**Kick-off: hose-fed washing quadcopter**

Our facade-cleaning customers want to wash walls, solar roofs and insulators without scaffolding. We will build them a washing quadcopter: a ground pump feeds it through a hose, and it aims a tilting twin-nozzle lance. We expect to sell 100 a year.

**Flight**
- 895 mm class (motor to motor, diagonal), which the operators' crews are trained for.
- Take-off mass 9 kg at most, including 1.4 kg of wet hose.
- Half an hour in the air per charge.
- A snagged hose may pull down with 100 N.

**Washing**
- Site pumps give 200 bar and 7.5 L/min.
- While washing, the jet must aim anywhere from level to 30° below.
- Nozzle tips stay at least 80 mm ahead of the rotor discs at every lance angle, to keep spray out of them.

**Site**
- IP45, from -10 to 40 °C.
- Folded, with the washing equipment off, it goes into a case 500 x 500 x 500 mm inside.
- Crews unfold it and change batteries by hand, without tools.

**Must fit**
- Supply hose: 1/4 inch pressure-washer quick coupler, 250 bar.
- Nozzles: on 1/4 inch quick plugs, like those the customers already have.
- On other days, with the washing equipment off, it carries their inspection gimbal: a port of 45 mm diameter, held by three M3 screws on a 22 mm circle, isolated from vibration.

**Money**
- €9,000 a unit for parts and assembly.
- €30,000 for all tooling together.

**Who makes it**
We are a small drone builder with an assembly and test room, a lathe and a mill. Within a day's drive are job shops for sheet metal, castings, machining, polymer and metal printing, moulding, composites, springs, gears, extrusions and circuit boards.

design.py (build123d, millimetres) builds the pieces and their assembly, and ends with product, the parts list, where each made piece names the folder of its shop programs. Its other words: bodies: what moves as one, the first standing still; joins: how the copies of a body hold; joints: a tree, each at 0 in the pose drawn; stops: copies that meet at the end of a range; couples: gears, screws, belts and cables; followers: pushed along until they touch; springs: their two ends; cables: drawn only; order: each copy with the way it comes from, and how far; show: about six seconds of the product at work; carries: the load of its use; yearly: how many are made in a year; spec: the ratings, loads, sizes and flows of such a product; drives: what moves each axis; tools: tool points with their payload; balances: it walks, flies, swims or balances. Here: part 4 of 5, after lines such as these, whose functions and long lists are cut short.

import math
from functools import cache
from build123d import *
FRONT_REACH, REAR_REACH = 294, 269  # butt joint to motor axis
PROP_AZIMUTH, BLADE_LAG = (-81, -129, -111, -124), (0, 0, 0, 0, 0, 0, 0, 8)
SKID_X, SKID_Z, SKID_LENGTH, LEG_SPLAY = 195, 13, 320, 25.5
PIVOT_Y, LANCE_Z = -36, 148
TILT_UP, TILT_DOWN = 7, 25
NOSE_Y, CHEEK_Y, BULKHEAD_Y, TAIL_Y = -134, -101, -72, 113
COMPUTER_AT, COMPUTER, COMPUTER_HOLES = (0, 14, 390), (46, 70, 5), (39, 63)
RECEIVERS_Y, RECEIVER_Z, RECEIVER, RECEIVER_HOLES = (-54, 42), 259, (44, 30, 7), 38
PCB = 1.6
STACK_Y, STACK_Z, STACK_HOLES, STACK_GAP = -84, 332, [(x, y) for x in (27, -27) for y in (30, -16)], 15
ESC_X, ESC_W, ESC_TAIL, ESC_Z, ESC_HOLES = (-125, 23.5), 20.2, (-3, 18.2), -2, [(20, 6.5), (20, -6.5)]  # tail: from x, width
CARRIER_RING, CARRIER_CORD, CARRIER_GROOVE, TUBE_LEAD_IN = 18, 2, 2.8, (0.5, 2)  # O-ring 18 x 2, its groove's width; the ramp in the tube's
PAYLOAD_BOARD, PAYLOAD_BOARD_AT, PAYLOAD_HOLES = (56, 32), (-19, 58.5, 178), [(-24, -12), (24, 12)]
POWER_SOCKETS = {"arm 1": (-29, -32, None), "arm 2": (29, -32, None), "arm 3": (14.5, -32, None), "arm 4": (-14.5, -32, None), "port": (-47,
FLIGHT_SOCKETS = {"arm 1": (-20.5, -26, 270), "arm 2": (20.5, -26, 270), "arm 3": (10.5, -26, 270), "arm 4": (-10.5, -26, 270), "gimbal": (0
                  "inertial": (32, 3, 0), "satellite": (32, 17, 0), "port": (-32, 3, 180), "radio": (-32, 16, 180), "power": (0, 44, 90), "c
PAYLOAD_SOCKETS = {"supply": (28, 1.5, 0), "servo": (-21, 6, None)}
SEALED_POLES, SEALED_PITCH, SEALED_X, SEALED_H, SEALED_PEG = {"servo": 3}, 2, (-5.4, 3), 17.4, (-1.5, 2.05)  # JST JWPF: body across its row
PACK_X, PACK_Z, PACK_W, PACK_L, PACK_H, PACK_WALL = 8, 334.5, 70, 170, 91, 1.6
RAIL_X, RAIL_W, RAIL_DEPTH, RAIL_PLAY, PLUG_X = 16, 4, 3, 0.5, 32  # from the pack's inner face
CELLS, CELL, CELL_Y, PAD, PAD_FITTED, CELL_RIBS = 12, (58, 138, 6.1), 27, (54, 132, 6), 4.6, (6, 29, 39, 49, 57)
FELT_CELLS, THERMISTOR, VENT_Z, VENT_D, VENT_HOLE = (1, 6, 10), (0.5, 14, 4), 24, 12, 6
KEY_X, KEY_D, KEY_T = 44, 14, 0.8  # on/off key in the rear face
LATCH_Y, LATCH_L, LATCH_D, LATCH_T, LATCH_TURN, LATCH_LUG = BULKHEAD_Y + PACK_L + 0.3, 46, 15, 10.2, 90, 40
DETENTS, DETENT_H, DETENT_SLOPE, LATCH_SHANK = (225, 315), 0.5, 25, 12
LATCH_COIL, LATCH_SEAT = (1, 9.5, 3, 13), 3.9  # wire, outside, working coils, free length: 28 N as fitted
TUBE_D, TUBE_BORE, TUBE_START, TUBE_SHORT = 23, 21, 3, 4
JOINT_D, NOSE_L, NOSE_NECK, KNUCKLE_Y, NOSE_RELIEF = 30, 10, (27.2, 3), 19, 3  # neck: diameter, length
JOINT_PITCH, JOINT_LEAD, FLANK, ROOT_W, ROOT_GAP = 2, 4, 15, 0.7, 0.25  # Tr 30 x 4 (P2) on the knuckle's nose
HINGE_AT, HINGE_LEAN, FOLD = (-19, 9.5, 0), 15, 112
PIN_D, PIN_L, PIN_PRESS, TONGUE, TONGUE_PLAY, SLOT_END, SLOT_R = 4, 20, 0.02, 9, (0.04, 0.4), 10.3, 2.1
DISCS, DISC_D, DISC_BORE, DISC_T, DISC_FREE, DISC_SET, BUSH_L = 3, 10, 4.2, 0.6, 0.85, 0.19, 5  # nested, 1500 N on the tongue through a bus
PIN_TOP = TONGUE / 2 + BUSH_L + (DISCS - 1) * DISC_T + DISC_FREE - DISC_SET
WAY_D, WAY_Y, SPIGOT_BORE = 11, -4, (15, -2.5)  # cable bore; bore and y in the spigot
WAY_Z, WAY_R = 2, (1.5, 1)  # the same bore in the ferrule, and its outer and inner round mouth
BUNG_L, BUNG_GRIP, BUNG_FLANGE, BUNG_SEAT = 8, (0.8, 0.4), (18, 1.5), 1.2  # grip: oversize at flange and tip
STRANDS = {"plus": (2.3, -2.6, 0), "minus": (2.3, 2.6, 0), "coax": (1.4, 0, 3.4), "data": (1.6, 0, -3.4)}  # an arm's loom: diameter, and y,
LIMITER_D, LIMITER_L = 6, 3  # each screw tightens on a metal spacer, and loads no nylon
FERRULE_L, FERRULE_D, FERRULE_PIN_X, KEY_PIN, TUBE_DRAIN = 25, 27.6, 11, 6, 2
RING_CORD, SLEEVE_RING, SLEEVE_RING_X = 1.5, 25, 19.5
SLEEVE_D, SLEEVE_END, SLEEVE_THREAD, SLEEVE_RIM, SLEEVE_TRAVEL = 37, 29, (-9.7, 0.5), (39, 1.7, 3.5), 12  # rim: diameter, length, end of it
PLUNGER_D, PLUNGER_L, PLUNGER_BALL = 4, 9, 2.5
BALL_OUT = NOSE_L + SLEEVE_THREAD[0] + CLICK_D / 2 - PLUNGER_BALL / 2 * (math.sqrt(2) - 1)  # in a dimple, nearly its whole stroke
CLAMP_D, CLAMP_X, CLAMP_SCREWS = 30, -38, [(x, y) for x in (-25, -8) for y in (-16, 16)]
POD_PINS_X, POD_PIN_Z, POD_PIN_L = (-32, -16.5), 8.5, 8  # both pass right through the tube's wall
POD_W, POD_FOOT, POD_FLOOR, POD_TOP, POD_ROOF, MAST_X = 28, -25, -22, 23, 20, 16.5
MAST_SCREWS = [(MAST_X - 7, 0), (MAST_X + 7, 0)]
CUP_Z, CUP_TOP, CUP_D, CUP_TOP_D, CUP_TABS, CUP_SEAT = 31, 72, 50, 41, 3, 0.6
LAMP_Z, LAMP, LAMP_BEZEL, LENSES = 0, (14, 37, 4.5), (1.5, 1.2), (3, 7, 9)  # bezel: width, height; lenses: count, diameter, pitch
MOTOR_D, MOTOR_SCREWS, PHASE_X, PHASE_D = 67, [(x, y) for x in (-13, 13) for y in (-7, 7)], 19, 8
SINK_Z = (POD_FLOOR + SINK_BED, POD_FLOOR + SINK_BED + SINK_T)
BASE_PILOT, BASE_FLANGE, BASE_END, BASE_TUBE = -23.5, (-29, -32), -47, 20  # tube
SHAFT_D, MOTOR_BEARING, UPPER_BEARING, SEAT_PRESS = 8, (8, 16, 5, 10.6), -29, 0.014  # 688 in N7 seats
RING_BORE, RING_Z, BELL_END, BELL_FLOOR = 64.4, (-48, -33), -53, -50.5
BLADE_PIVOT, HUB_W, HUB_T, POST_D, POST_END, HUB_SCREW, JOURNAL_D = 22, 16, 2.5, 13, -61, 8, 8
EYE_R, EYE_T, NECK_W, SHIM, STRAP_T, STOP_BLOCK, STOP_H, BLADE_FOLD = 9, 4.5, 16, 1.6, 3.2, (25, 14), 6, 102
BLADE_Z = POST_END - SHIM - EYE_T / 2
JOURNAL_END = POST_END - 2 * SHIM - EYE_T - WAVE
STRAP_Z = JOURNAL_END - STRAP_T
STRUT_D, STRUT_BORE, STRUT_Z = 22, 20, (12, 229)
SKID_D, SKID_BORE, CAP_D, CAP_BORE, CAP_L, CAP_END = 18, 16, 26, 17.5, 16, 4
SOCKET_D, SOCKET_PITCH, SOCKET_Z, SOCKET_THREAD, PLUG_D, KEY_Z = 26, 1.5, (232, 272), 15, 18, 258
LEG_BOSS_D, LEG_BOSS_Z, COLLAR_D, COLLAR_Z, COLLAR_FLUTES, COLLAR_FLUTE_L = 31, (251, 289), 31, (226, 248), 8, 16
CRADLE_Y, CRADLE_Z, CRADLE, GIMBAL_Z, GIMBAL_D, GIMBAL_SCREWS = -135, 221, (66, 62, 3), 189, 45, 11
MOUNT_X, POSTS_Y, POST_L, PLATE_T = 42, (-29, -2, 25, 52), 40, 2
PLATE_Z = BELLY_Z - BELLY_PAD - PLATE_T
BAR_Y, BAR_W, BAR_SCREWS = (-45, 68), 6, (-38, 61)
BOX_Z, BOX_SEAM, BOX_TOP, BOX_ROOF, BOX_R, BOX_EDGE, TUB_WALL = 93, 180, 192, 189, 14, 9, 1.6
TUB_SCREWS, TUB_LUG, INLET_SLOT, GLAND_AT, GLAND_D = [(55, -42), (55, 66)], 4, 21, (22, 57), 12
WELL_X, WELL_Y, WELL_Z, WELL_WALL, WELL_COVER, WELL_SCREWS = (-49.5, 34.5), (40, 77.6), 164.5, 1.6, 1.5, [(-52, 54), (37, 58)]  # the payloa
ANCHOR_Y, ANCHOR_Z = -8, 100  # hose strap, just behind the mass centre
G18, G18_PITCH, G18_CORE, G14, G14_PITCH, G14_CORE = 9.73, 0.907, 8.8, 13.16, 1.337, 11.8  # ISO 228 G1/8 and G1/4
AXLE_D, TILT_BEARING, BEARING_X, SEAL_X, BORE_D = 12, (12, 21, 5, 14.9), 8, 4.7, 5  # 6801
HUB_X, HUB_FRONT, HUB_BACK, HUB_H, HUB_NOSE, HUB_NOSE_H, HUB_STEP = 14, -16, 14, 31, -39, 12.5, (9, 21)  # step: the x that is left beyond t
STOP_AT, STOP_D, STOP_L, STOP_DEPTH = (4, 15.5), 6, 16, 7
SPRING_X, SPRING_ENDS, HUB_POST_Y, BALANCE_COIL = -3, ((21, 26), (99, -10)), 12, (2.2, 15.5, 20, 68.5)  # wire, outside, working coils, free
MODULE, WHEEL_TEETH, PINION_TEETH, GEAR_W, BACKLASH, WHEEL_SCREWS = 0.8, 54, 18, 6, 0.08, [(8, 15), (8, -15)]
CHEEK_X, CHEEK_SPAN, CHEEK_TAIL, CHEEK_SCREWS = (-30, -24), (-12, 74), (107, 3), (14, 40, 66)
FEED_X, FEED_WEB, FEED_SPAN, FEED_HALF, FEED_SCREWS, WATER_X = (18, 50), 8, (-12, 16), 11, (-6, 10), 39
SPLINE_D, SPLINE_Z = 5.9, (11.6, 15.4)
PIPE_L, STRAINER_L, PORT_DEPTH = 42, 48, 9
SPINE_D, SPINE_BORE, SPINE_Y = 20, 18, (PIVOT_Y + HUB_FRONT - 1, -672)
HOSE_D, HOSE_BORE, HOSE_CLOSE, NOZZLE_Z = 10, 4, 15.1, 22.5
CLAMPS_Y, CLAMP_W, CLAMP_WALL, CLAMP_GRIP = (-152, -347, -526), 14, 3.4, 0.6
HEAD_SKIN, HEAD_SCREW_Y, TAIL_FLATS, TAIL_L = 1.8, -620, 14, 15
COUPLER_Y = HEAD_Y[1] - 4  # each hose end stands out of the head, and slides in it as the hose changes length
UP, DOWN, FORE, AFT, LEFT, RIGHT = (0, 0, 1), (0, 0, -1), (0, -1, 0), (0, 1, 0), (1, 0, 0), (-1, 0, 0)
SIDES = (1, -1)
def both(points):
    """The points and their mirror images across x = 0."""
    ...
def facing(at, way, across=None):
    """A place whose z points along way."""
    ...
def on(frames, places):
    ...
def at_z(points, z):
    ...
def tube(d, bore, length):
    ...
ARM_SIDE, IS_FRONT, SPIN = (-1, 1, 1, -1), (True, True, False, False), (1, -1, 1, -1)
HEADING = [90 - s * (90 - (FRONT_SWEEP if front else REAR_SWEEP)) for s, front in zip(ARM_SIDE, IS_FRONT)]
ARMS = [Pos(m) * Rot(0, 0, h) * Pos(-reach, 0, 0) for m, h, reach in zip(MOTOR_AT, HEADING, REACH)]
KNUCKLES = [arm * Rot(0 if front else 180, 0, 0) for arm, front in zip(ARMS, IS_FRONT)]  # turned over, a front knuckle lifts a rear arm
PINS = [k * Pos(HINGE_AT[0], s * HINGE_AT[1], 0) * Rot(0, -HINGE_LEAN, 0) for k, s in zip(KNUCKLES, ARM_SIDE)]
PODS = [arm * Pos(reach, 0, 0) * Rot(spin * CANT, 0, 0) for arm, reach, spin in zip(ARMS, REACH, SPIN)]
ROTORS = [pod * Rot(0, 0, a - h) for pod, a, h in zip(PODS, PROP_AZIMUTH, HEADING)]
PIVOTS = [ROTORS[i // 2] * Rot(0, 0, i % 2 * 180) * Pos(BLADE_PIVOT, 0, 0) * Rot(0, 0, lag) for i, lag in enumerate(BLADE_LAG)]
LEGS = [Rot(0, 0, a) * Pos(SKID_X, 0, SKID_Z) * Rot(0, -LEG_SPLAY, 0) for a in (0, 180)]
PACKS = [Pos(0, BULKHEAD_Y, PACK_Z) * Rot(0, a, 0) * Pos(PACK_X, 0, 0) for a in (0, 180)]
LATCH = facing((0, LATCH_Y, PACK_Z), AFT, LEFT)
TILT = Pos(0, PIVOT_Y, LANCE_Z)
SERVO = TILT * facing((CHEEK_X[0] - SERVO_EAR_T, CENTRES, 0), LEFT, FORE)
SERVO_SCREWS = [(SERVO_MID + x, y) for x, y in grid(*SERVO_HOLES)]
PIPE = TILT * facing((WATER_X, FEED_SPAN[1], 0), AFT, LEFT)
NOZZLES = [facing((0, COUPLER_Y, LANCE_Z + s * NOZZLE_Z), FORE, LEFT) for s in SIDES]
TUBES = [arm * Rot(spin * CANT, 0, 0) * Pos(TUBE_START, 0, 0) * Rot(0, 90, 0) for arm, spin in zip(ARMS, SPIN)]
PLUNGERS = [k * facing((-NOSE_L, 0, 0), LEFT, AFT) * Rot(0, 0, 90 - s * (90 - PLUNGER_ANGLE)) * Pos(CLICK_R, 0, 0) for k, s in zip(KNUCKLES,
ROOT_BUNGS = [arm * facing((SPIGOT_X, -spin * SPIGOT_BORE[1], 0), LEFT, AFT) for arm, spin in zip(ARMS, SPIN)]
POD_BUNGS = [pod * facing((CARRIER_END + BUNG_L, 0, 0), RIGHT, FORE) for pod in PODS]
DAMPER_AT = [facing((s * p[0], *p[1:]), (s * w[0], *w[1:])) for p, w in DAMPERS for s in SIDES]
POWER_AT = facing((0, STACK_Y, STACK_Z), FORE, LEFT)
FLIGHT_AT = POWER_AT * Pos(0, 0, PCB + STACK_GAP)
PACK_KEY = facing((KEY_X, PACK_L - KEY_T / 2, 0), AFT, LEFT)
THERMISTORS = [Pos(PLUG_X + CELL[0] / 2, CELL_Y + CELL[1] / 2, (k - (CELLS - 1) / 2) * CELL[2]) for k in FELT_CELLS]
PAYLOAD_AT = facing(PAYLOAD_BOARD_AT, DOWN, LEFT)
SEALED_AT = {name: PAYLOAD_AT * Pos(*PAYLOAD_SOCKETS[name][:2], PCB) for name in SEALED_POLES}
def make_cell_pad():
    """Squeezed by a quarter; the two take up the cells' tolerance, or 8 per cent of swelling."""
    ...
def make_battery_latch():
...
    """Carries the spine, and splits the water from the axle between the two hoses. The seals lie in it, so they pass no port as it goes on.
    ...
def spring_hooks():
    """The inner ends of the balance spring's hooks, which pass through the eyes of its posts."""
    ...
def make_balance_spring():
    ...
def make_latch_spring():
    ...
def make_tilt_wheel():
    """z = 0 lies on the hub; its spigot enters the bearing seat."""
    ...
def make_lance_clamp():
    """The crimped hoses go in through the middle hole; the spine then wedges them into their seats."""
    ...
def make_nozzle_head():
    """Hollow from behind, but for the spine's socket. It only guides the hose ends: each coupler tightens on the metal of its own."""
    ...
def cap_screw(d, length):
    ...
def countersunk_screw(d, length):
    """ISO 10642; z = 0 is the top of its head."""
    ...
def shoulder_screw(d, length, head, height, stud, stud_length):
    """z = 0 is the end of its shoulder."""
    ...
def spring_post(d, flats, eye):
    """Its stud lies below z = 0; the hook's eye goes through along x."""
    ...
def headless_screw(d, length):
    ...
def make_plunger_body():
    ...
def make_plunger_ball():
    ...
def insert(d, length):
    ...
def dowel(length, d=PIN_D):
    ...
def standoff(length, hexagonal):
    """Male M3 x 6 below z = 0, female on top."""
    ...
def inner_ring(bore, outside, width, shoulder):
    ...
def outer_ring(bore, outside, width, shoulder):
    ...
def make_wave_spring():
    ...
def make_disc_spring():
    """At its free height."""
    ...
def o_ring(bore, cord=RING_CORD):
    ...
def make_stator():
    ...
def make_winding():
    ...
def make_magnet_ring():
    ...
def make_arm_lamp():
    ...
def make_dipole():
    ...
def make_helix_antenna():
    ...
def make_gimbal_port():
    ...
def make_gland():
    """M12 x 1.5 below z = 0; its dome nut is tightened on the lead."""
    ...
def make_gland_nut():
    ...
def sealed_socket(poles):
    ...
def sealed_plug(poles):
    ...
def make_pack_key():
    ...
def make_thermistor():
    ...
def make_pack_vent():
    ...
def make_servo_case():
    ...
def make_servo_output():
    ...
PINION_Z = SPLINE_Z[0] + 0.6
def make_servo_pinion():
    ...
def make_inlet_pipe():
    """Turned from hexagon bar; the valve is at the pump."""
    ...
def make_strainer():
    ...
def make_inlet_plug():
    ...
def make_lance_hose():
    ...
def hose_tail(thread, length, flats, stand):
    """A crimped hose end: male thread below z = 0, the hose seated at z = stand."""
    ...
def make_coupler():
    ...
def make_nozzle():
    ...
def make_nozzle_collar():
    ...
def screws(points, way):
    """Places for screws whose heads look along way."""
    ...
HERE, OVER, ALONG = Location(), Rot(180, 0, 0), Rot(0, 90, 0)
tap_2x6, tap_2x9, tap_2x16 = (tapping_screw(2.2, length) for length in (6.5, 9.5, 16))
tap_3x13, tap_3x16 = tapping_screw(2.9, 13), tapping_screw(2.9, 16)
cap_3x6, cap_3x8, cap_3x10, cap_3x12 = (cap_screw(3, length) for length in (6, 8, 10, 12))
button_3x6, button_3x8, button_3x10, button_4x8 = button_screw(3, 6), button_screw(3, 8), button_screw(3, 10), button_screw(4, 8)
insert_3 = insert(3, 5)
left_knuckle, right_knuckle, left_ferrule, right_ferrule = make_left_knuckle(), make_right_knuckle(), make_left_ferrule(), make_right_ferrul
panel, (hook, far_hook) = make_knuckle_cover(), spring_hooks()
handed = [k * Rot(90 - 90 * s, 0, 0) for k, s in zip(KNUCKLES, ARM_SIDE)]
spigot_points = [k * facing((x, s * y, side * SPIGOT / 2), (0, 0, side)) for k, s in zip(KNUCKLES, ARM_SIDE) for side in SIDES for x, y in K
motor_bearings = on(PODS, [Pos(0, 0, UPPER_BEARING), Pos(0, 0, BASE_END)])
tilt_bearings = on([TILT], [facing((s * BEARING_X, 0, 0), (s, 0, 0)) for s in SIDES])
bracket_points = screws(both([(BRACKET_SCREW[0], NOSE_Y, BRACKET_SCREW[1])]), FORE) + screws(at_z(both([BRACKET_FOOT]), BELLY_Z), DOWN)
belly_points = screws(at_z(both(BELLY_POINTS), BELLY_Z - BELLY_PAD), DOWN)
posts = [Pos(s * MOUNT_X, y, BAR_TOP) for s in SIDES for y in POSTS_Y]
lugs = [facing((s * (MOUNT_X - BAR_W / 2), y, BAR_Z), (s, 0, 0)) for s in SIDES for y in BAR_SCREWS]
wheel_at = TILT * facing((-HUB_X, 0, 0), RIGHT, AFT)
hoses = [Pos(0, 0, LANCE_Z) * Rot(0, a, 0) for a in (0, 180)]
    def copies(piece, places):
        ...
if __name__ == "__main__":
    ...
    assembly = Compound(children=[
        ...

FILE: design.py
        *copies(make_cell_pad(), on(PACKS, [facing((PLUG_X, CELL_Y + CELL[1] / 2, -s * CELLS * CELL[2] / 2), (0, 0, -s), LEFT) for s in SIDES])),  # Cell pad
        *copies(make_pack_key(), on(PACKS, [PACK_KEY])),  # Pack key
        *copies(make_thermistor(), on(PACKS, THERMISTORS)),  # Cell thermistor
        *copies(make_pack_vent(), on(PACKS, [facing((KEY_X, PACK_L, VENT_Z), AFT)])),  # Pack vent
        LATCH * make_battery_latch(),  # Battery latch-1
        LATCH * insert(4, 8),  # Latch insert-1
        LATCH * Pos(0, 0, LATCH_SEAT) * make_latch_spring(),  # Latch spring-1
        LATCH * Pos(0, 0, LATCH_SHANK - 1) * tube(15, 5.3, 1),  # Latch washer-1
        LATCH * shoulder_screw(5, LATCH_SHANK, 9, 4, 4, 8),  # Latch screw-1
        # arms
        *copies(left_knuckle, KNUCKLES[1:3]),  # Left knuckle
        *copies(right_knuckle, KNUCKLES[::3]),  # Right knuckle
        *copies(panel, handed),  # Knuckle cover
        *copies(tube(LIMITER_D, 3.2, LIMITER_L), spigot_points),  # Knuckle spacer
        *copies(button_3x8, on(spigot_points, [Pos(0, 0, LIMITER_L)])),  # Knuckle screw
        *copies(make_loom_bung(), ROOT_BUNGS + POD_BUNGS),  # Loom bung
        *copies(make_plunger_body(), PLUNGERS),  # Lock plunger
        *copies(make_plunger_ball(), on(PLUNGERS, [Pos(0, 0, BALL_OUT - PLUNGER_BALL / 2)])),  # Lock ball
        *copies(shoulder_screw(PIN_D, PIN_L, 7, 3, 3, 6), on(PINS, [Pos(0, 0, PIN_TOP - PIN_L)])),  # Hinge pin
        *copies(tube(DISC_D - 0.04, PIN_D + 0.02, BUSH_L), on(PINS, [Pos(0, 0, TONGUE / 2)])),  # Hinge bush
        *copies(make_disc_spring(), on(PINS, [Pos(0, 0, TONGUE / 2 + BUSH_L + k * DISC_T) for k in range(DISCS)])),  # Hinge washer
        *copies(left_ferrule, KNUCKLES[1:3]),  # Left ferrule
        *copies(right_ferrule, KNUCKLES[::3]),  # Right ferrule
        *copies(make_lock_sleeve(), on(ARMS, [ALONG])),  # Lock sleeve
        *copies(o_ring(SLEEVE_RING), on(ARMS, [Pos(SLEEVE_RING_X, 0, 0) * ALONG])),  # Sleeve ring
        *copies(dowel(KEY_PIN), on(handed, [facing((FERRULE_PIN_X, FERRULE_D / 2 - 0.3, 0), FORE)])),  # Ferrule pin
        *copies(arm_tube(FRONT_REACH), TUBES[:2]),  # Front tube
        *copies(arm_tube(REAR_REACH), TUBES[2:]),  # Rear tube
        *copies(make_motor_mount(), PODS),  # Motor mount
        *copies(make_pod_cap(), PODS),  # Pod cap
        *copies(dowel(POD_PIN_L), on(PODS, [Pos(x, 0, POD_PIN_Z) for x in POD_PINS_X])),  # Pod pin
        *copies(make_pod_seal(), PODS),  # Pod seal
        *copies(tap_3x16, on(PODS, screws(at_z(CLAMP_SCREWS, 7), UP))),  # Pod screw
        *copies(make_motor_board(), on(PODS, [Pos(0, 0, ESC_Z)])),  # Motor board
        *copies(make_driver_sink(), PODS),  # Driver sink
        *copies(make_gap_filler(), PODS),  # Gap filler
        *copies(make_driver_carrier(), PODS),  # Driver carrier
        *copies(o_ring(CARRIER_RING, CARRIER_CORD), on(PODS, [Pos(CARRIER_RING_X, 0, 0) * ALONG])),  # Carrier ring
        *copies(cap_screw(2, 6), on(PODS, screws(at_z(ESC_HOLES, ESC_Z + PCB), UP))),  # Motor board screw
        *copies(make_arm_lamp(), on(PODS, [facing((28.5, 0, LAMP_Z), LEFT, AFT)])),  # Arm lamp
        *copies(tap_2x9, on(PODS, screws(at_z(MAST_SCREWS, POD_ROOF), DOWN))),  # Mast screw
        *copies(make_antenna_blade(), PODS[:2]),  # Antenna blade
        *copies(make_dipole(), PODS[:2]),  # Radio antenna
        *copies(make_cup_base(), PODS[2:]),  # Cup base
        *copies(make_antenna_cup(), PODS[2:]),  # Antenna cup
        *copies(make_helix_antenna(), on(PODS[2:], [Pos(MAST_X, 0, CUP_Z + 4)])),  # Satellite antenna
        *copies(tap_2x6, on(PODS[2:], screws(at_z(CUP_SCREWS, CUP_Z + CUP_SEAT), DOWN))),  # Cup screw
        # motors and propellers
        *copies(make_motor_base(), PODS),  # Motor base
        *copies(cap_3x12, on(PODS, screws(at_z(MOTOR_SCREWS, SINK_Z[1]), UP))),  # Motor screw
        *copies(make_stator(), PODS),  # Motor stator
        *copies(make_winding(), PODS),  # Motor winding
        *copies(outer_ring(*MOTOR_BEARING), motor_bearings),  # Motor bearing outer
        *copies(inner_ring(*MOTOR_BEARING), motor_bearings),  # Motor bearing inner
        *copies(make_bearing_spacer(), on(ROTORS, [Pos(0, 0, BASE_END + MOTOR_BEARING[2])])),  # Bearing spacer
        *copies(make_magnet_ring(), ROTORS),  # Motor magnet ring
        *copies(make_motor_bell(), ROTORS),  # Motor bell
        *copies(make_motor_shaft(), ROTORS),  # Motor shaft
        *copies(tube(9, 4.3, 0.8), on(ROTORS, [Pos(0, 0, UPPER_BEARING + MOTOR_BEARING[2])])),  # Shaft washer
        *copies(button_4x8, on(ROTORS, [Pos(0, 0, UPPER_BEARING + MOTOR_BEARING[2] + 0.8)])),  # Shaft screw
        *copies(make_blade_hub(), ROTORS),  # Blade hub
        *copies(cap_3x6, on(ROTORS, screws(at_z(both([(HUB_SCREW, 0)]), BELL_END - HUB_T), DOWN))),  # Hub screw
        *copies(make_blade_strap(), on(ROTORS, [Pos(0, 0, STRAP_Z)])),  # Blade strap
        *copies(countersunk_screw(4, 10), on(PIVOTS, [Pos(0, 0, STRAP_Z) * OVER])),  # Blade screw
        *copies(tube(16, 8.4, SHIM), on(PIVOTS, [Pos(0, 0, POST_END - SHIM), Pos(0, 0, BLADE_Z - EYE_T / 2 - SHIM)])),  # Blade washer
        *copies(make_wave_spring(), on(PIVOTS, [Pos(0, 0, JOURNAL_END)])),  # Blade wave washer
        *copies(make_ccw_blade(), on(PIVOTS[0:2] + PIVOTS[4:6], [Pos(0, 0, BLADE_Z)])),  # CCW blade
        *copies(make_cw_blade(), on(PIVOTS[2:4] + PIVOTS[6:8], [Pos(0, 0, BLADE_Z)])),  # CW blade
        # legs
        *copies(make_leg_socket(), LEGS),  # Leg socket
        *copies(dowel(30), on(LEGS, [facing((0, -15, KEY_Z), AFT)])),  # Leg pin
        *copies(make_leg_plug(), LEGS),  # Leg plug
        *copies(make_leg_collar(), LEGS),  # Leg collar
        *copies(tube(STRUT_D, STRUT_BORE, STRUT_Z[1] - STRUT_Z[0]), on(LEGS, [Pos(0, 0, STRUT_Z[0])])),  # Strut
        *copies(make_skid_tee(), LEGS),  # Skid tee
        *copies(tube(SKID_D, SKID_BORE, SKID_LENGTH - 2 * CAP_END), on(LEGS, [facing((0, CAP_END - SKID_LENGTH / 2, 0), AFT)])),  # Skid
        *copies(make_skid_cap(), on(LEGS, [facing((0, s * SKID_LENGTH / 2, 0), (0, -s, 0)) for s in SIDES])),  # Skid cap
        # front camera bracket
        HERE * make_camera_bracket(),  # Camera bracket-1
        *copies(button_3x8, on(bracket_points, [Pos(0, 0, 4)])),  # Bracket screw
        *copies(make_damper(), DAMPER_AT),  # Damper
        HERE * make_camera_cradle(),  # Camera cradle-1
        Pos(0, CRADLE_Y, GIMBAL_Z) * make_gimbal_port(),  # Gimbal port-1
        *copies(cap_3x10, [Pos(0, CRADLE_Y, CRADLE_Z + 5) * Rot(0, 0, 90 + 120 * k) * Pos(GIMBAL_SCREWS, 0, 0) for k in range(3)]),  # Gimbal screw
        # belly mount and housing
        Pos(0, 0, PLATE_Z) * make_mount_plate(),  # Mount plate-1
        *copies(cap_3x8, on(belly_points, [Pos(0, 0, PLATE_T)])),  # Belly screw
        *copies(standoff(POST_L, False), posts),  # Mount post
        *copies(button_3x8, on(posts, [Pos(0, 0, POST_L + PLATE_T)])),  # Post screw
        *copies(make_mount_rail(), [Pos(s * MOUNT_X, 0, 0) for s in SIDES]),  # Mount rail
        *copies(button_3x10, on(lugs, [Pos(0, 0, BAR_W)])),  # Rail screw
        HERE * make_housing_lid(),  # Housing lid-1
        *copies(insert_3, lugs),  # Lid insert
        Pos(*GLAND_AT, BOX_TOP) * make_gland(),  # Cable gland-1
        Pos(*GLAND_AT, BOX_ROOF) * make_gland_nut(),  # Gland nut-1
        HERE * make_housing_tub(),  # Housing tub-1
        *copies(tap_3x13, screws(at_z(both(TUB_SCREWS), BOX_SEAM - TUB_LUG), DOWN)),  # Tub screw
        facing((-13, ANCHOR_Y, ANCHOR_Z), LEFT) * dowel(26),  # Anchor pin-1
        PAYLOAD_AT * make_payload_board(),  # Payload board-1
        *copies(tap_2x6, on([PAYLOAD_AT], screws(at_z(PAYLOAD_HOLES, PCB), UP))),  # Payload screw
        HERE * make_well_cover(),  # Well cover-1
        SEALED_AT["servo"] * sealed_socket(SEALED_POLES["servo"]),  # Servo socket-1
        SEALED_AT["servo"] * sealed_plug(SEALED_POLES["servo"]),  # Servo plug-1

        *copies(tap_2x6, screws(at_z(WELL_SCREWS, WELL_Z - WELL_COVER), DOWN)),  # Well screw
        *copies(cap_3x10, screws(at_z(ROOF_SCREWS, BOX_TOP), UP)),  # Roof screw
        # tilt drive and water way
        TILT * make_servo_cheek(),  # Servo cheek-1
        TILT * make_feed_block(),  # Feed block-1
        TILT * make_tilt_axle(),  # Tilt axle-1
        *copies(o_ring(AXLE_D), [TILT * facing((s * SEAL_X, 0, 0), LEFT) for s in SIDES]),  # Axle O-ring
        TILT * facing((CHEEK_X[1], 0, 0), LEFT) * make_axle_spacer(),  # Axle spacer-1
        TILT * facing((CHEEK_X[0], 0, 0), RIGHT) * tube(12, 4.3, 1),  # Axle washer-1
        TILT * facing((CHEEK_X[0] - 1, 0, 0), RIGHT) * button_4x8,  # Axle screw-1
        *copies(inner_ring(*TILT_BEARING), tilt_bearings),  # Tilt bearing inner
        *copies(outer_ring(*TILT_BEARING), tilt_bearings),  # Tilt bearing outer
        SERVO * make_servo_case(),  # Servo case-1
        SERVO * make_servo_output(),  # Servo output-1
        SERVO * make_servo_pinion(),  # Servo pinion-1
        SERVO * Pos(0, 0, PINION_Z + GEAR_W) * button_3x6,  # Pinion screw-1
        *copies(button_3x8, on([SERVO], screws(at_z(SERVO_SCREWS, 0), DOWN))),  # Servo screw
        PIPE * make_inlet_pipe(),  # Inlet pipe-1
        PIPE * Pos(0, 0, PIPE_L) * make_strainer(),  # Strainer-1
        PIPE * Pos(0, 0, PIPE_L + STRAINER_L) * make_inlet_plug(),  # Inlet plug-1
        # lance
        TILT * make_lance_hub(),  # Lance hub-1
        TILT * facing((HUB_X - STOP_DEPTH, *STOP_AT), LEFT) * dowel(STOP_L, STOP_D),  # Stop pin-1
        TILT * facing((SPRING_X, HUB_POST_Y, SPRING_ENDS[0][1]), AFT, LEFT) * spring_post(4, 6, SPRING_ENDS[0][0] - HUB_POST_Y),  # Hub post-1
        TILT * facing((CHEEK_X[1], *SPRING_ENDS[1]), LEFT, (far_hook - hook).cross(Vector(LEFT))) * spring_post(6, 8, SPRING_X - CHEEK_X[1]),  # Cheek post-1
        TILT * facing(hook, far_hook - hook) * make_balance_spring(),  # Balance spring-1
        TILT * Pos(0, 0, HUB_H) * headless_screw(6, 5),  # Port plug-1
        wheel_at * make_tilt_wheel(),  # Tilt wheel-1
        *copies(cap_3x12, on([wheel_at], screws(at_z(WHEEL_SCREWS, GEAR_W), UP))),  # Wheel screw
        facing((0, SPINE_Y[0], LANCE_Z), FORE) * tube(SPINE_D, SPINE_BORE, SPINE_Y[0] - SPINE_Y[1]),  # Lance spine-1
        *copies(make_lance_hose(), hoses),  # Lance hose
        *copies(hose_tail(G18, 7.5, 13, 8), on(hoses, [facing((0, PIVOT_Y + HUB_FRONT, NOZZLE_Z), FORE, LEFT)])),  # Hub tail
        *copies(hose_tail(G14, PORT_DEPTH, TAIL_FLATS, TAIL_L + 2), on(hoses, [facing((0, COUPLER_Y, NOZZLE_Z), AFT, LEFT)])),  # Head tail
        *copies(make_lance_clamp(), [Pos(0, y, LANCE_Z) for y in CLAMPS_Y]),  # Lance clamp
        Pos(0, 0, LANCE_Z) * make_nozzle_head(),  # Nozzle head-1
        facing((SPINE_D / 2 + 5.3, HEAD_SCREW_Y, LANCE_Z), LEFT) * insert_3,  # Head insert-1
        facing((SPINE_D / 2 + 5, HEAD_SCREW_Y, LANCE_Z), LEFT) * headless_screw(3, 5),  # Head screw-1
        *copies(make_coupler(), NOZZLES),  # Quick coupler
        *copies(make_nozzle(), NOZZLES),  # Nozzle
        *copies(make_nozzle_collar(), NOZZLES),  # Nozzle collar
    ])


# ---------------------------------------------------------------- product
GREY, DARK, BLACK, ANODISED = "#4a4c50 plastic", "#2c2d30 plastic", "#1b1b1d plastic", "#1b1b1d anodised aluminium"
NYLON, ALLOY, CARBON = "PA12", "aluminium 6061-T6", "#303236 plastic"


def made(material, finish, *names):
    return {name: {"folder": name.lower().replace(" ", "_"), "material": material, "finish": finish} for name in names}


def standard(size, *names):
    """Screws, pins and washers are stainless, for the spray. Screws in metal take medium thread locker, and pipe threads an anaerobic sealant."""
    stainless = {"material": "stainless steel 304", "finish": "stainless steel"} if size.startswith(("ISO", "TAPPING")) else {}
    return {name: {"bought": size, **stainless} for name in names}


def unit(what, material, finish, grams, *threads, **more):
    return {"bought": what, "material": material, "finish": finish, "grams": grams, **({"threads": list(threads)} if threads else {}), **more}


def thread(male, d, pitch, a, b):
    point = lambda p: list(p) if isinstance(p, tuple) else [0, 0, p]
    return {"male": male, "d": d, "pitch": pitch, "from": point(a), "to": point(b)}


def carbon_tube(d, bore, length, more=""):
    return unit(f"carbon fibre tube {d} x {bore} x {length}{more}", "carbon fibre", CARBON, round(math.pi / 4 * (d * d - bore * bore) * length * 1.55e-3))


MOTOR_KIT, SERVO_UNIT = "frameless outrunner motor 6009, 24N28P, 110 KV, 52.8 V 15 A", "sealed servo, standard case, 7.4 V, 270 deg, 3.2 N m"
NOZZLE_UNIT = "quick coupler 1/4 inch, G1/4, with 0 deg nozzle 0.65, 250 bar"
PLUNGER_UNIT = "ball plunger M4 x 9, slot, stainless, with thread-locking patch, 4 to 9 N"
MOTOR_BEARING_UNIT, TILT_BEARING_UNIT = "sealed ball bearing 688-2RS, 8 x 16 x 5", "sealed ball bearing 6801-2RS, 12 x 21 x 5"
PIECES = {
    **made(NYLON, GREY, "Chassis", "Tower", "Nose cover", "Top cover", "Knuckle cover"),
    **made(NYLON, DARK, "Battery case", "Battery cap", "Battery latch", "Motor mount", "Pod cap", "Antenna blade", "Cup base", "Antenna cup", "Skid tee", "Camera bracket", "Camera cradle"),
    **made(NYLON, BLACK, "Housing lid", "Housing tub", "Well cover", "Driver carrier", "Lance clamp", "Nozzle head"),
    **made(ALLOY, "dark grey anodised aluminium", "Left knuckle", "Right knuckle", "Left ferrule", "Right ferrule"),
    **made(ALLOY, ANODISED, "Motor base", "Motor bell", "Blade hub", "Blade strap", "Leg socket", "Leg plug", "Lance hub", "Feed block", "Inlet pipe", "Servo cheek", "Driver sink"),
    **made(ALLOY, "#2c2d30 anodised aluminium", "Lock sleeve"),
    **made(ALLOY, "aluminium", "Mount plate", "Mount rail", "Axle spacer", "Bearing spacer"),
    **made("aluminium 7075-T6", "aluminium", "Tilt wheel"),
    **made("aluminium 6063-T6", "aluminium", "Heat sink"),
    **made("stainless steel 303", "stainless steel", "Motor shaft", "Tilt axle"),
    **made("stainless steel 304", "black paint", "Vent mesh"),
    **made("stainless steel 304", "stainless steel", "Balance spring", "Latch spring"),
    **made("acetal (POM)", DARK, "Leg collar"),
    **made("PA6-GF30", "#3c3d42 plastic", "CCW blade", "CW blade"),
    **made("rubber EPDM", "black rubber", "Skid cap"),
    **made("silicone", "black rubber", "Damper", "Loom bung"),
    **made("foam", "black foam", "Chassis gasket", "Top gasket"),  # closed-cell EPDM, ASTM D1056 2A1
    **made("foam", "grey foam", "Inertial pad", "Cell pad", "Plug seal"),
    **made("FR4", "green", "Power board", "Flight board", "Motor board", "Battery board", "Payload board"),  # lacquered after test
    **standard("TAPPING 2.2x6.5", "Computer screw", "Receiver screw", "Battery screw", "Cup screw", "Payload screw", "Well screw"),
    **standard("TAPPING 2.2x9.5", "Ear screw", "Top screw", "Mast screw", "Plug screw"),
    **standard("TAPPING 2.2x16", "Fan screw"),
    **standard("TAPPING 2.9x13", "Tower screw", "Tub screw"),
    **standard("TAPPING 2.9x16", "Nose screw", "Pod screw"),
    **standard("ISO4762 M2x6", "Motor board screw"),
    **standard("ISO4762 M3x6", "Stack screw", "Hub screw"),
    **standard("ISO4762 M3x8", "Belly screw"),
    **standard("ISO4762 M3x10", "Gimbal screw", "Roof screw"),
    **standard("ISO4762 M3x12", "Motor screw", "Wheel screw"),
    **standard("ISO10642 M4x10", "Blade screw"),
    **standard("ISO7380 M3x6", "Pinion screw"),
    **standard("ISO7380 M3x8", "Knuckle screw", "Bracket screw", "Post screw", "Servo screw"),
    **standard("ISO7380 M3x10", "Rail screw"),
    **standard("ISO7380 M4x8", "Shaft screw", "Axle screw"),
    **standard("INSERT M3x5", "Chassis insert", "Tower insert", "Lid insert", "Head insert"),
    **standard("INSERT M4x8", "Latch insert"),
    **standard("ISO7089 M4", "Shaft washer"),
    **standard("ISO2338 4x6", "Ferrule pin"),
    **standard("ISO2338 4x8", "Pod pin"),
    **standard("ISO2338 6x16", "Stop pin"),
    **standard("ISO2338 4x30", "Leg pin"),
    **standard("ISO2338 4x26", "Anchor pin"),
    **standard("ORING 12x1.5", "Axle O-ring"),  # NBR, 90 Shore, greased
    **standard("ORING 25x1.5", "Sleeve ring"),  # keeps grit from the sleeve's thread
    **standard("ORING 18x2", "Carrier ring"),
    "Head screw": unit("nylon-tipped stainless grub screw M3 x 5", "stainless steel", "stainless steel", 0.2, thread(True, 3, 0.5, 0, -5)),
    "Port plug": unit("sealing plug M6 x 5 with thread sealant, hexagon socket 3, 400 bar", "stainless steel", "stainless steel", 0.8, thread(True, 6, 1, 0, -5)),
    "Motor bearing outer": unit(MOTOR_BEARING_UNIT, "stainless steel 440C", "stainless steel", 2.6),
    "Motor bearing inner": unit(MOTOR_BEARING_UNIT, "stainless steel 440C", "stainless steel", 1.4),
    "Tilt bearing outer": unit(TILT_BEARING_UNIT, "stainless steel 440C", "stainless steel", 3.7),
    "Tilt bearing inner": unit(TILT_BEARING_UNIT, "stainless steel 440C", "stainless steel", 2.3),
    "Latch screw": unit("shoulder screw 5 x 12, M4, 12.9", "alloy steel 12.9", "blackened steel", 4.3, thread(True, 4, 0.7, -1, -8)),
    "Blade washer": unit("ptfe washer M8, 8.4 x 16 x 1.6", "PTFE", "dark grey plastic", 0.5),
    "Blade wave washer": unit("wave spring washer 8 x 14 x 0.15, for 8 mm shaft, 1.5 free, 25 N at 0.6", "stainless spring steel", "stainless steel", 0.12, flexible=True),
    "Hinge pin": unit("shoulder screw 4 x 20, M3, stainless", "stainless steel 416", "stainless steel", 3, thread(True, 3, 0.5, -1, -6)),
    "Lock plunger": unit(PLUNGER_UNIT, "stainless steel", "stainless steel", 0.67, thread(True, PLUNGER_D, 0.7, 0, -PLUNGER_L)),
    "Lock ball": unit(PLUNGER_UNIT, "stainless steel 440C", "stainless steel", 0.06),
    "Knuckle spacer": unit("aluminium round spacer M3 x 3, plain, outside 6", "aluminium", "aluminium", 0.16),
    "Gap filler": unit("thermal gap filler, two-part silicone, dispensed, 3.5 W/m K, insulating", "silicone", "#c8a0a8 rubber", 0.4, flexible=True),
    "Hinge bush": unit("plain bronze bush 4 x 10 x 5", "bronze", "brass", 2.9),
    "Hub post": unit("spring anchor post with eye, M4, 9 to the eye", "stainless steel", "stainless steel", 1.9, thread(True, 4, 0.7, 0, -5)),
    "Cheek post": unit("spring anchor post with eye, M6, 21 to the eye", "stainless steel", "stainless steel", 7, thread(True, 6, 1, 0, -6)),
    "Pod seal": unit("butyl sealant, laid as a bead, non-setting", "butyl rubber", "black rubber", 0.3, flexible=True),
    "Hinge washer": unit("disc spring DIN 2093, 10 x 4.2 x 0.6, 500 N", "stainless spring steel", "stainless steel", 0.3, flexible=True),
    "Latch washer": unit("large washer M5, 5.3 x 15 x 1, ISO 7093", "stainless steel", "stainless steel", 1.2),
    "Axle washer": unit("large washer M4, 4.3 x 12 x 1, ISO 7093", "stainless steel", "stainless steel", 0.8),
    "Board standoff": unit("brass pillar M3, 15 long, with a 6 mm stud", "brass", "brass", 3, thread(True, 3, 0.5, 0, -6), thread(False, 3, 0.5, STACK_GAP, STACK_GAP - 8)),
    "Mount post": unit("round aluminium pillar M3, 40 long, with a 6 mm stud", "aluminium", "aluminium", 3, thread(True, 3, 0.5, 0, -6), thread(False, 3, 0.5, POST_L, POST_L - 8)),
    "Chassis grommet": unit("rubber grommet for a 5 mm hole, 5 x 3, 1.5 mm panel", "rubber", "black rubber", 0.2),
    **{f"{name.title()} socket": unit(f"sealed socket for a board, JST JWPF, {poles} poles, 100 V 3 A, IPX7", "PBT", "white plastic", 1) for name, poles in SEALED_POLES.items()},
    **{f"{name.title()} plug": unit(f"sealed latching plug, JST JWPF, {poles} poles, 100 V 3 A, IPX7", "PBT", "white plastic", 0.7) for name, poles in SEALED_POLES.items()},
    "Cable gland": unit("long-thread nylon cable gland M12 x 1.5 with sealing ring, for 3 to 6.5 mm, IP68", "PA6", BLACK, 3, thread(True, GLAND_D, 1.5, 0, -8)),
    "Gland nut": unit("locknut M12 x 1.5 for a cable gland, nylon", "PA6", BLACK, 1, thread(False, GLAND_D, 1.5, 0, -5)),
    "Front tube": carbon_tube(TUBE_D, TUBE_BORE, FRONT_REACH - TUBE_START - TUBE_SHORT, ", cut, chamfered and cross-drilled"),
    "Rear tube": carbon_tube(TUBE_D, TUBE_BORE, REAR_REACH - TUBE_START - TUBE_SHORT, ", cut, chamfered and cross-drilled"),
    "Strut": carbon_tube(STRUT_D, STRUT_BORE, STRUT_Z[1] - STRUT_Z[0]),
    "Skid": carbon_tube(SKID_D, SKID_BORE, SKID_LENGTH - 2 * CAP_END),
    "Lance spine": carbon_tube(SPINE_D, SPINE_BORE, SPINE_Y[0] - SPINE_Y[1]),
    "Motor stator": unit(MOTOR_KIT, "silicon steel", "steel", 72),
    "Motor winding": unit(MOTOR_KIT, "copper", "copper", 42),
    "Motor magnet ring": unit(MOTOR_KIT, "steel, neodymium", "blackened steel", 51),
    "Stereo camera": unit("global shutter camera module, sealed, 3.3 V 0.3 W", "glass", "#0c0d12 plastic", 1.5),
    "Infrared ranger": unit("time-of-flight sensor module, 8 m, 3.3 V 0.3 W", "glass", "#160d10 plastic", 2),
    "Pilot camera": unit("camera module 19 mm, 1080p, sealed, 5 V 1 W", "glass", "#120d1a plastic", 9),
    "Beacon": unit("sealed LED beacon, 5 V 1 W", "PC", "clear", 1.5),
    "Auxiliary lamp": unit("sealed LED flood lamp, 5 V 1 W", "PC", "clear", 1),
    "Arm lamp": unit("sealed LED navigation lamp, 12 V 1 W", "PC", "#d8d8d4 plastic", 2),
    "Radio antenna": unit("dipole antenna strip, 2.4 and 5.8 GHz", "FR4", "green plastic", 1),
    "Satellite antenna": unit("helical RTK antenna, L1 and L2", "FR4", "#c8a050 plastic", 12),
    "Vision computer": unit("vision computer module with carrier, 12 V 12 W", "FR4", "#1d4a2c plastic", 40),
    "Radio module": unit("video and control radio module, 2.4 and 5.8 GHz, 12 V 4 W", "FR4", "steel", 18),
    "Satellite receiver": unit("dual-antenna RTK receiver module, 5 V 1 W", "FR4", "steel", 15),
    "Inertial module": unit("redundant inertial sensor module with compasses, 5 V 0.5 W", "aluminium", "aluminium", 28),
    "Fan": unit("waterproof cooling fan, 25 mm, 5 V 0.5 W", "pbt, glass-filled", "black plastic", 8),
    "Vent filter": unit("water-repellent air filter mesh, self-adhesive, 26 x 10, IP55", "PET", BLACK, 0.05),
    "Deck filter": unit("water-repellent air filter mesh, self-adhesive, 29 x 23, IP55", "PET", BLACK, 0.1),
    "Pack vent": unit("pressure relief membrane on a polyester carrier, self-adhesive, 12 mm, IP67", "PET", BLACK, 0.05),
    "Cell thermistor": unit("film thermistor, 10k NTC, self-adhesive", "polyimide", "#b8792a plastic", 0.1),
    "Accessory port": unit("sealed USB-C panel socket, 24 V 4 A", "PA6", "black plastic", 3),
    "Gimbal port": unit("gimbal bayonet connector with cover", "aluminium", DARK, 45, *[thread(False, 3, 0.5, (*p, CRADLE_Z - GIMBAL_Z), (*p, CRADLE_Z - GIMBAL_Z - 7)) for p in
                        [(GIMBAL_SCREWS * math.cos(a), GIMBAL_SCREWS * math.sin(a)) for a in map(math.radians, (90, 210, 330))]]),
    "Cell": unit("lithium polymer pouch cell 6158138, 4.4 V, 5.9 Ah", "aluminium laminate", "aluminium", 96),
    "Pack key": unit("sealed membrane key switch with state light, 14 mm, self-adhesive, 24 V 50 mA", "PET", BLACK, 0.3),
    "Battery socket": unit("blade battery socket for a board, 2 power poles and 1 signal, floating blades, 60 V 50 A", "PA6", "black plastic", 6),
    "Battery plug": unit("touch-proof blade battery plug for a board, 2 power poles and 1 signal, 60 V 50 A", "PA6", "black plastic", 7),
    "Servo case": unit(SERVO_UNIT, "aluminium", "black plastic", 64),
    "Servo output": unit(SERVO_UNIT, "steel", "steel", 1.2, thread(False, 3, 0.5, SPLINE_Z[1], SPLINE_Z[1] - 5)),
    "Servo pinion": unit("servo pinion, module 0.8, 18 teeth, 25-tooth spline, hardened", "stainless steel 420", "stainless steel", 6),
    "Strainer": unit("in-line strainer G1/4, 100 mesh, 250 bar", "stainless steel", "stainless steel", 58, thread(True, G14, G14_PITCH, 0, -PORT_DEPTH), thread(False, G14, G14_PITCH, STRAINER_L, STRAINER_L - PORT_DEPTH - 1)),
    "Inlet plug": unit("quick coupler plug 1/4 inch, G1/4, 250 bar", "stainless steel", "stainless steel", 40, thread(True, G14, G14_PITCH, 0, -PORT_DEPTH)),
    "Lance hose": unit("pressure washer hose DN4, steel braid, 250 bar", "rubber EPDM", "black rubber", 90),
    "Hub tail": unit("crimp hose tail DN4, G1/8, with thread sealant, 250 bar", "stainless steel", "blackened steel", 16, thread(True, G18, G18_PITCH, 0, -7.5)),
    "Head tail": unit("crimp hose tail DN4, G1/4, long hexagon, with thread sealant, 250 bar", "stainless steel", "stainless steel", 30, thread(True, G14, G14_PITCH, 0, -PORT_DEPTH)),
    "Quick coupler": unit(NOZZLE_UNIT, "brass", "brass", 31, thread(False, G14, G14_PITCH, 0, PORT_DEPTH + 0.5)),
    "Nozzle": unit(NOZZLE_UNIT, "stainless steel", "stainless steel", 15),
    "Nozzle collar": unit(NOZZLE_UNIT, "PA6", "#e02a2a plastic", 4),
}


def named(name, k=0, each=1):
    """The copies of a piece that belong to the k-th arm, leg or pack."""
    return [f"{name}-{k * each + i + 1}" for i in range(each)]


def kit(k, *names, **counted):
    """The same for several pieces; those with more than one copy are given with their count."""
    return [c for name, each in ({n: 1 for n in names} | counted).items() for c in named(name.replace("_", " "), k, each)]


def xyz(v):
    return [round(c, 3) for c in v]


def point(frame, *p):
    return xyz((frame * Pos(*p)).position)


def way(frame, *v):
    return xyz((frame * Pos(*v)).position - frame.position)


FOUR, TWO = range(4), range(2)
HANDED = [f"{'Left' if s > 0 else 'Right'} %s-{1 if front else 2}" for s, front in zip(ARM_SIDE, IS_FRONT)]
KNUCKLE, FERRULE = ([h % part for h in HANDED] for part in ("knuckle", "ferrule"))
ROOT_BUNG, POD_BUNG = (named("Loom bung", k, 4) for k in TWO)
TUBE = named("Front tube", 0, 2) + named("Rear tube", 0, 2)
BLADES = [c for k in FOUR for c in named("CCW blade" if SPIN[k] > 0 else "CW blade", k // 2, 2)]
MASTS = [kit(k, "Antenna blade", "Radio antenna") for k in TWO] + [kit(k, "Cup base", "Antenna cup", "Satellite antenna", Cup_screw=CUP_TABS) for k in TWO]
STACKS = [[f"Cell pad-{2 * k + 1}", *named("Cell", k, CELLS), f"Cell pad-{2 * k + 2}"] for k in TWO]

BODIES = {"airframe": ["Chassis-1"]}
for k in FOUR:
    BODIES[f"arm {k + 1}"] = [FERRULE[k], TUBE[k], *MASTS[k], *kit(k, "Motor mount", "Pod cap", "Motor board", "Arm lamp", "Motor base", "Motor stator", "Motor winding",
                                                                   "Ferrule pin", "Sleeve ring", "Pod seal", "Driver sink", "Gap filler", "Driver carrier", "Carrier ring",
                                                                   Pod_screw=4, Motor_board_screw=2, Mast_screw=2, Motor_screw=4, Pod_pin=len(POD_PINS_X), Motor_bearing_outer=2), POD_BUNG[k]]
    BODIES[f"sleeve {k + 1}"] = named("Lock sleeve", k)
    BODIES[f"ball {k + 1}"] = named("Lock ball", k)
    BODIES[f"rotor {k + 1}"] = kit(k, "Motor bell", "Motor magnet ring", "Motor shaft", "Bearing spacer", "Shaft washer", "Shaft screw", "Blade hub", "Blade strap",
                                   Motor_bearing_inner=2, Hub_screw=2, Blade_screw=2, Blade_washer=4, Blade_wave_washer=2)
BODIES |= {f"blade {i + 1}": [blade] for i, blade in enumerate(BLADES)}
BODIES |= {f"battery {k + 1}": kit(k, "Battery case", "Battery cap", "Battery socket", "Battery board", "Pack key", "Pack vent", Battery_screw=2, Cell=CELLS, Cell_pad=2, Cell_thermistor=len(FELT_CELLS)) for k in TWO}
BODIES["latch"] = ["Battery latch-1"]
BODIES["pinion"] = kit(0, "Servo output", "Servo pinion", "Pinion screw")
BODIES["lance"] = kit(0, "Lance hub", "Port plug", "Tilt wheel", "Lance spine", "Nozzle head", "Head insert", "Head screw", "Stop pin", "Hub post", Wheel_screw=2, Tilt_bearing_outer=2, Lance_hose=2, Hub_tail=2, Head_tail=2,
                      Lance_clamp=len(CLAMPS_Y), Quick_coupler=2, Nozzle=2, Nozzle_collar=2) + named("Axle O-ring", 0, 2)

for names, planned in ((("Leg socket",), thread(True, SOCKET_D, SOCKET_PITCH, SOCKET_Z[0], SOCKET_Z[0] + SOCKET_THREAD)),
                       (("Leg collar",), thread(False, SOCKET_D, SOCKET_PITCH, STRUT_Z[1] + 4, COLLAR_Z[1])),
                       (("Tilt axle",), thread(True, G18, G18_PITCH, (FEED_X[0] + 2, 0, 0), (AXLE_TIP, 0, 0))),
                       (("Feed block",), thread(False, G18, G18_PITCH, (FEED_X[0], 0, 0), (FEED_X[0] + 9, 0, 0))),
                       (("Inlet pipe",), thread(True, G14, G14_PITCH, 0, -PORT_DEPTH)),
                       (("Inlet pipe",), thread(False, G14, G14_PITCH, PIPE_L, PIPE_L - PORT_DEPTH - 1))):
    for name in names:
        PIECES[name].setdefault("threads", []).append(planned)


def joined(how, copies, *to):
    return [[copy, other, how] for copy in copies for other in to]


def numbered(name, *numbers):
    return [f"{name}-{n}" for n in numbers]


def sensors(eyes, rangers):
    return numbered("Stereo camera", *eyes) + numbered("Infrared ranger", *rangers)


IN_NOSE = sensors((1, 2), (1,)) + ["Pilot camera-1"]
IN_DECK = sensors(range(3, 9), (2, 3, 4))
IN_TOP = sensors((9, 10), (5,)) + ["Beacon-1", "Auxiliary lamp-1"]
IN_BELLY = sensors((11, 12), (6,)) + ["Beacon-2", "Auxiliary lamp-2", "Accessory port-1"]
WELL_SOCKETS, WELL_PLUGS = ([f"{name.title()} {part}-1" for name in SEALED_POLES] for part in ("socket", "plug"))
# Sensors, lamps, sockets and the small covers are bedded in silicone, which also seals their openings; so are the motors' lead holes.
# Each knuckle's spigot is potted in its socket with epoxy, which fills the gap and the holes round the screws' spacers; each driver sink is bedded in the same.
# The nose cover's seam takes a peelable bead of the same silicone
# The air filters are self-adhesive patches that peel off for changing, those of the inlets from outside with their mesh
JOINS = [
    *joined("glue", IN_NOSE, "Nose cover-1"), *joined("glue", IN_DECK + named("Plug seal", 0, 2) + named("Deck filter", 0, 4), "Tower-1"), *joined("solder", named("Battery plug", 0, 2), "Power board-1"),
    *joined("glue", IN_TOP + named("Vent filter", 0, 2), "Top cover-1"),
    *joined("glue", IN_BELLY + named("Leg socket", 0, 2), "Chassis-1"), *joined("glue", ["Inertial pad-1"], "Chassis-1", "Inertial module-1"), ["Heat sink-1", "Vision computer-1", "glue"],
    *joined("press", named("Chassis insert", 0, 8), "Chassis-1"), *joined("press", named("Tower insert", 0, 4) + ["Latch insert-1"], "Tower-1"), *joined("press", named("Lid insert", 0, 4), "Housing lid-1"),
    ["Chassis grommet-1", "Chassis-1", "snap"], *joined("snap", named("Damper", 0, 4), "Camera bracket-1", "Camera cradle-1"),
    *joined("solder", WELL_SOCKETS, "Payload board-1"), *joined("glue", ["Well cover-1"], "Housing lid-1", *WELL_SOCKETS), *[[*pair, "press"] for pair in zip(WELL_PLUGS, WELL_SOCKETS)],
    ["Stop pin-1", "Lance hub-1", "press"],
    ["Anchor pin-1", "Housing tub-1", "glue"], *joined("press", named("Tilt bearing outer", 0, 2), "Lance hub-1"),
    ["Lance spine-1", "Lance hub-1", "glue"], ["Head insert-1", "Nozzle head-1", "press"], *joined("press", named("Lance clamp", 0, len(CLAMPS_Y)), *named("Lance hose", 0, 2)),
]
for k in FOUR:
    n = k + 1
    JOINS += [[f"Knuckle cover-{n}", KNUCKLE[k], "glue"], [TUBE[k], FERRULE[k], "glue"], [f"Arm lamp-{n}", f"Pod cap-{n}", "glue"], [MASTS[k][1 + k // 2], MASTS[k][0], "glue"],
              *joined("clamp", [TUBE[k]], f"Motor mount-{n}", f"Pod cap-{n}"),
              [f"Ferrule pin-{n}", FERRULE[k], "press"], *joined("glue", named("Pod pin", k, len(POD_PINS_X)), f"Pod cap-{n}"), [f"Driver carrier-{n}", f"Motor board-{n}", "glue"],
              [KNUCKLE[k], "Chassis-1", "glue"], [ROOT_BUNG[k], KNUCKLE[k], "press"], [POD_BUNG[k], f"Driver carrier-{n}", "press"],
              *joined("glue", [f"Driver sink-{n}"], f"Motor mount-{n}", f"Gap filler-{n}"),
              *joined("glue", [f"Pod seal-{n}"], f"Motor mount-{n}", f"Pod cap-{n}"),
              *joined("press", named("Motor bearing outer", k, 2), f"Motor base-{n}"), [f"Motor stator-{n}", f"Motor base-{n}", "glue"],
              [f"Motor magnet ring-{n}", f"Motor bell-{n}", "glue"], [f"Motor shaft-{n}", f"Motor bell-{n}", "press"]]
for k in TWO:
    n, layers = k + 1, STACKS[k]
    JOINS += [*joined("glue", [f"Battery case-{n}"], f"Battery cap-{n}", f"Pack key-{n}", f"Pack vent-{n}", layers[0]), [f"Battery cap-{n}", f"Battery socket-{n}", "glue"],
              [f"Battery socket-{n}", f"Battery board-{n}", "solder"], *[[film, layers[i + 1], "glue"] for film, i in zip(named("Cell thermistor", k, len(FELT_CELLS)), FELT_CELLS)],
              *[[a, b, "glue"] for a, b in zip(layers, layers[1:])], [f"Vent mesh-{n}", f"Vent filter-{n}", "glue"],
              [f"Leg pin-{n}", f"Leg socket-{n}", "press"], *joined("glue", [f"Strut-{n}"], f"Leg plug-{n}", f"Skid tee-{n}"), [f"Skid-{n}", f"Skid tee-{n}", "glue"],
              *joined("press", named("Skid cap", k, 2), f"Skid-{n}"), *joined("crimp", [f"Hub tail-{n}", f"Head tail-{n}"], f"Lance hose-{n}")]

# For transport the blades lie together beside their arm, the sleeves come off the joints, the front arms fold first, and the blades are tucked in last.
UNLOCKED, BLADES_TOGETHER, PARK_FRONT, PARK_REAR, TUCK = SLEEVE_TRAVEL * 360 // JOINT_LEAD, 85, 225, 135, 28
STOWED = {f"blade fold {i + 1}": BLADES_TOGETHER * SIDES[i % 2] - lag for i, lag in enumerate(BLADE_LAG)}
STOWED |= {f"rotor {k + 1}": SPIN[k] * (HEADING[k] + ARM_SIDE[k] * (PARK_FRONT if IS_FRONT[k] else PARK_REAR) - 90 - PROP_AZIMUTH[k]) % 360 for k in FOUR}
STRAIGHT = {f"blade fold {i + 1}": -lag for i, lag in enumerate(BLADE_LAG) if lag}
TILT_RATIO = WHEEL_TEETH // PINION_TEETH


def hinge(name, on, moves, frame, sense=1, **more):
    return {"name": name, "type": "hinge", "on": on, "moves": moves, "at": xyz(frame.position), "axis": way(frame, 0, 0, sense), **more}


JOINTS = [hinge("lance tilt", "airframe", "lance", TILT * Rot(0, 90, 0), range=[-TILT_UP, TILT_DOWN]),
          hinge("servo", "airframe", "pinion", SERVO),
          hinge("battery latch", "airframe", "latch", LATCH, range={"slide": [0, DETENT_H], "turn": [0, LATCH_TURN]}, holds_by=["Battery latch-1", "Tower-1"]) | {"type": "turn-slide"}]
STOPS = [{"joint": "battery latch.turn", "at": at, "between": ["Battery latch-1", "Tower-1"]} for at in (0, LATCH_TURN)]
STOPS += [{"joint": "lance tilt", "at": at, "between": ["Stop pin-1", "Feed block-1"]} for at in (-TILT_UP, TILT_DOWN)]
SPRINGS = [{"copy": "Balance spring-1", "from": ["lance", point(TILT, *spring_hooks()[0])], "to": ["airframe", point(TILT, *spring_hooks()[1])]},
           {"copy": "Latch spring-1", "from": ["latch", point(LATCH, 0, 0, LATCH_SEAT)], "to": ["airframe", point(LATCH, 0, 0, LATCH_SHANK - 1)]}]
# A lock sleeve leaves its thread after two turns, and slides the rest of the way on the ferrule
for k in FOUR:
    n = k + 1
    JOINTS += [hinge(f"arm fold {n}", "airframe", f"arm {n}", PINS[k], ARM_SIDE[k], range=[0, FOLD], after={f"arm lock {n}": UNLOCKED, **STOWED}, holds_by=[f"Hinge bush-{n}", FERRULE[k]]),
               hinge(f"arm lock {n}", f"arm {n}", f"sleeve {n}", ARMS[k] * Rot(0, 90, 0), range=[0, UNLOCKED], comes_out=True, holds_by=[f"Lock ball-{n}", f"Lock sleeve-{n}"]) | {"type": "screw", "pitch": JOINT_LEAD},
               hinge(f"lock ball {n}", "airframe", f"ball {n}", PLUNGERS[k], -1, range=[0, round(BALL_OUT, 2)]) | {"type": "slide"},
               hinge(f"rotor {n}", f"arm {n}", f"rotor {n}", PODS[k], SPIN[k])]
    STOPS += [{"joint": f"arm fold {n}", "at": at, "between": [FERRULE[k], KNUCKLE[k]]} for at in (0, FOLD)] + [{"joint": f"arm lock {n}", "at": 0, "between": [f"Lock sleeve-{n}", FERRULE[k]]}]
for i, pivot in enumerate(PIVOTS):
    ends = [s * BLADE_FOLD - BLADE_LAG[i] for s in (-1, 1)]
    JOINTS += [hinge(f"blade fold {i + 1}", f"rotor {i // 2 + 1}", f"blade {i + 1}", pivot * Pos(0, 0, BLADE_Z), range=ends, holds_by=[f"Blade washer-{2 * i + 2}", BLADES[i]])]
    STOPS += [{"joint": f"blade fold {i + 1}", "at": at, "between": [BLADES[i], f"Blade strap-{i // 2 + 1}"]} for at in ends]
for k in TWO:
    JOINTS += [{"name": f"battery {k + 1}", "type": "slide", "on": "airframe", "moves": f"battery {k + 1}", "at": xyz(PACKS[k].position), "axis": list(AFT), "range": [0, TAIL_Y - BULKHEAD_Y + 5],
                "comes_out": True, "after": {"battery latch.turn": LATCH_TURN}}]
    STOPS += [{"joint": f"battery {k + 1}", "at": 0, "between": [f"Battery cap-{k + 1}", "Tower-1"]}]


# ---------------------------------------------------------------- cables
def socket(board, x, y, heading, side=1, shift=0, rise=0):
    """The mouth of a socket on a board, looking out; shift picks one of its poles, and an upright one may rise from the board."""
    face = board * Pos(x, y, PCB * (side > 0))
    return face * Rot(0, 90 - 90 * side, 0) * Pos(shift, 0, rise) if heading is None else face * Rot(0, 0, heading) * Pos(0, shift, 2.4 * side) * Rot(0, 90, 0)


def behind(frame, depth):
    return frame * Pos(0, 0, -depth) * Rot(180, 0, 0)


def lead(d, finish, start, *via, end, body="airframe"):
    """A cable out of one place and into another, straight between its corners and round them at 3.5 diameters. A body's name among the corners takes the rest of it."""
    radius, corners, bodies = 3.5 * d, [start.position, (start * Pos(0, 0, 3.5 * d)).position], [body] * 2
    for stop in (*via, (end * Pos(0, 0, radius)).position, end.position):
        if isinstance(stop, str):
            body = stop
        else:
            corners, bodies = corners + [Vector(stop)], bodies + [body]
    ways = [(b - a).normalized() for a, b in zip(corners, corners[1:])]
    through = [(bodies[0], corners[0], ways[0])]
    for body, corner, before, after in zip(bodies[1:], corners[1:], ways, ways[1:]):
        reach = radius * math.tan(math.radians(before.get_angle(after)) / 2)
        for at, along in ((corner - before * reach, before), (corner + after * reach, after)):
            if (at - through[-1][1]).dot(along) > d / 2 and (at - end.position).length > 1.5 * d:
                through += [(body, at, along)]
    return cable(d, finish, *through, (body, corners[-1], ways[-1]))


def cable(d, finish, *through):
    return {"d": d, "finish": finish, "through": [[body, xyz(at), xyz(along)] for body, at, along in through]}


def link(d, finish, start, end, body="airframe"):
    """A short lead between two places that look toward each other."""
    return cable(d, finish, (body, start.position, way(start, 0, 0, 1)), (body, end.position, way(end, 0, 0, -1)))


RED, WIRE, DATA, COAX = "#b02020 rubber", "black rubber", "#30343c plastic", "#b89060 plastic"
POWER, FLIGHT, PAYLOAD = ({name: socket(board, *at) for name, at in sockets.items()} for board, sockets in ((POWER_AT, POWER_SOCKETS), (FLIGHT_AT, FLIGHT_SOCKETS), (PAYLOAD_AT, PAYLOAD_SOCKETS)))
LOOM_Z, LOOM_X, DECK_LOOM_Z, LOOM_COIL = 275, 28, COMPUTER_AT[2] + PCB + 1.2, (8.5, 7, 8)  # coil: radius, length of a quarter turn, quarter turns


def under(place, z=LOOM_Z):
    return (place.position.X, place.position.Y, z)


def at_computer(s, k):
    """The k-th socket along a side of the vision computer."""
    return facing((s * (COMPUTER[0] / 2 - 1), COMPUTER_AT[1] - 26 + 4 * k, DECK_LOOM_Z), (s, 0, 0))

def at_receiver(k, x, toward):
    return facing((x, RECEIVERS_Y[k] + toward[1] * (RECEIVER[1] / 2 - 1), RECEIVER_Z + PCB + 1.4), toward)


def down_the_arm(k, strand):
    """Corners of one strand from the tray to the driver, through both bungs. It coils in the tube, which gives the 25 mm that the folding arm winds on its tongue.
    Through the hinge the strands lie close in a braided sleeve, whose spring pushes them back."""
    (_, y, z), (r, pitch, count), arm, over = STRANDS[strand], LOOM_COIL, ARMS[k], 1 if IS_FRONT[k] else -1
    start, way_y, close_z = math.atan2(z, y), y / 2.1 - SPIN[k] * WAY_Y, z / 2.1
    coil = [(FERRULE_L + pitch * i, r * math.cos(start + i * math.pi / 2), r * math.sin(start + i * math.pi / 2)) for i in range(count + 1)]
    return [*[point(ROOT_BUNGS[k], y, z, along) for along in (-24, -6, BUNG_L + 4)], point(arm, HINGE_AT[0], way_y, close_z), f"arm {k + 1}",
            *[point(arm, x, way_y, close_z + over * WAY_Z) for x in (-3, NOSE_L)], *[point(arm, *c) for c in coil], *[point(POD_BUNGS[k], -y, z, along) for along in (BUNG_L + 13, BUNG_L + 3, -4)]]


CABLES = []
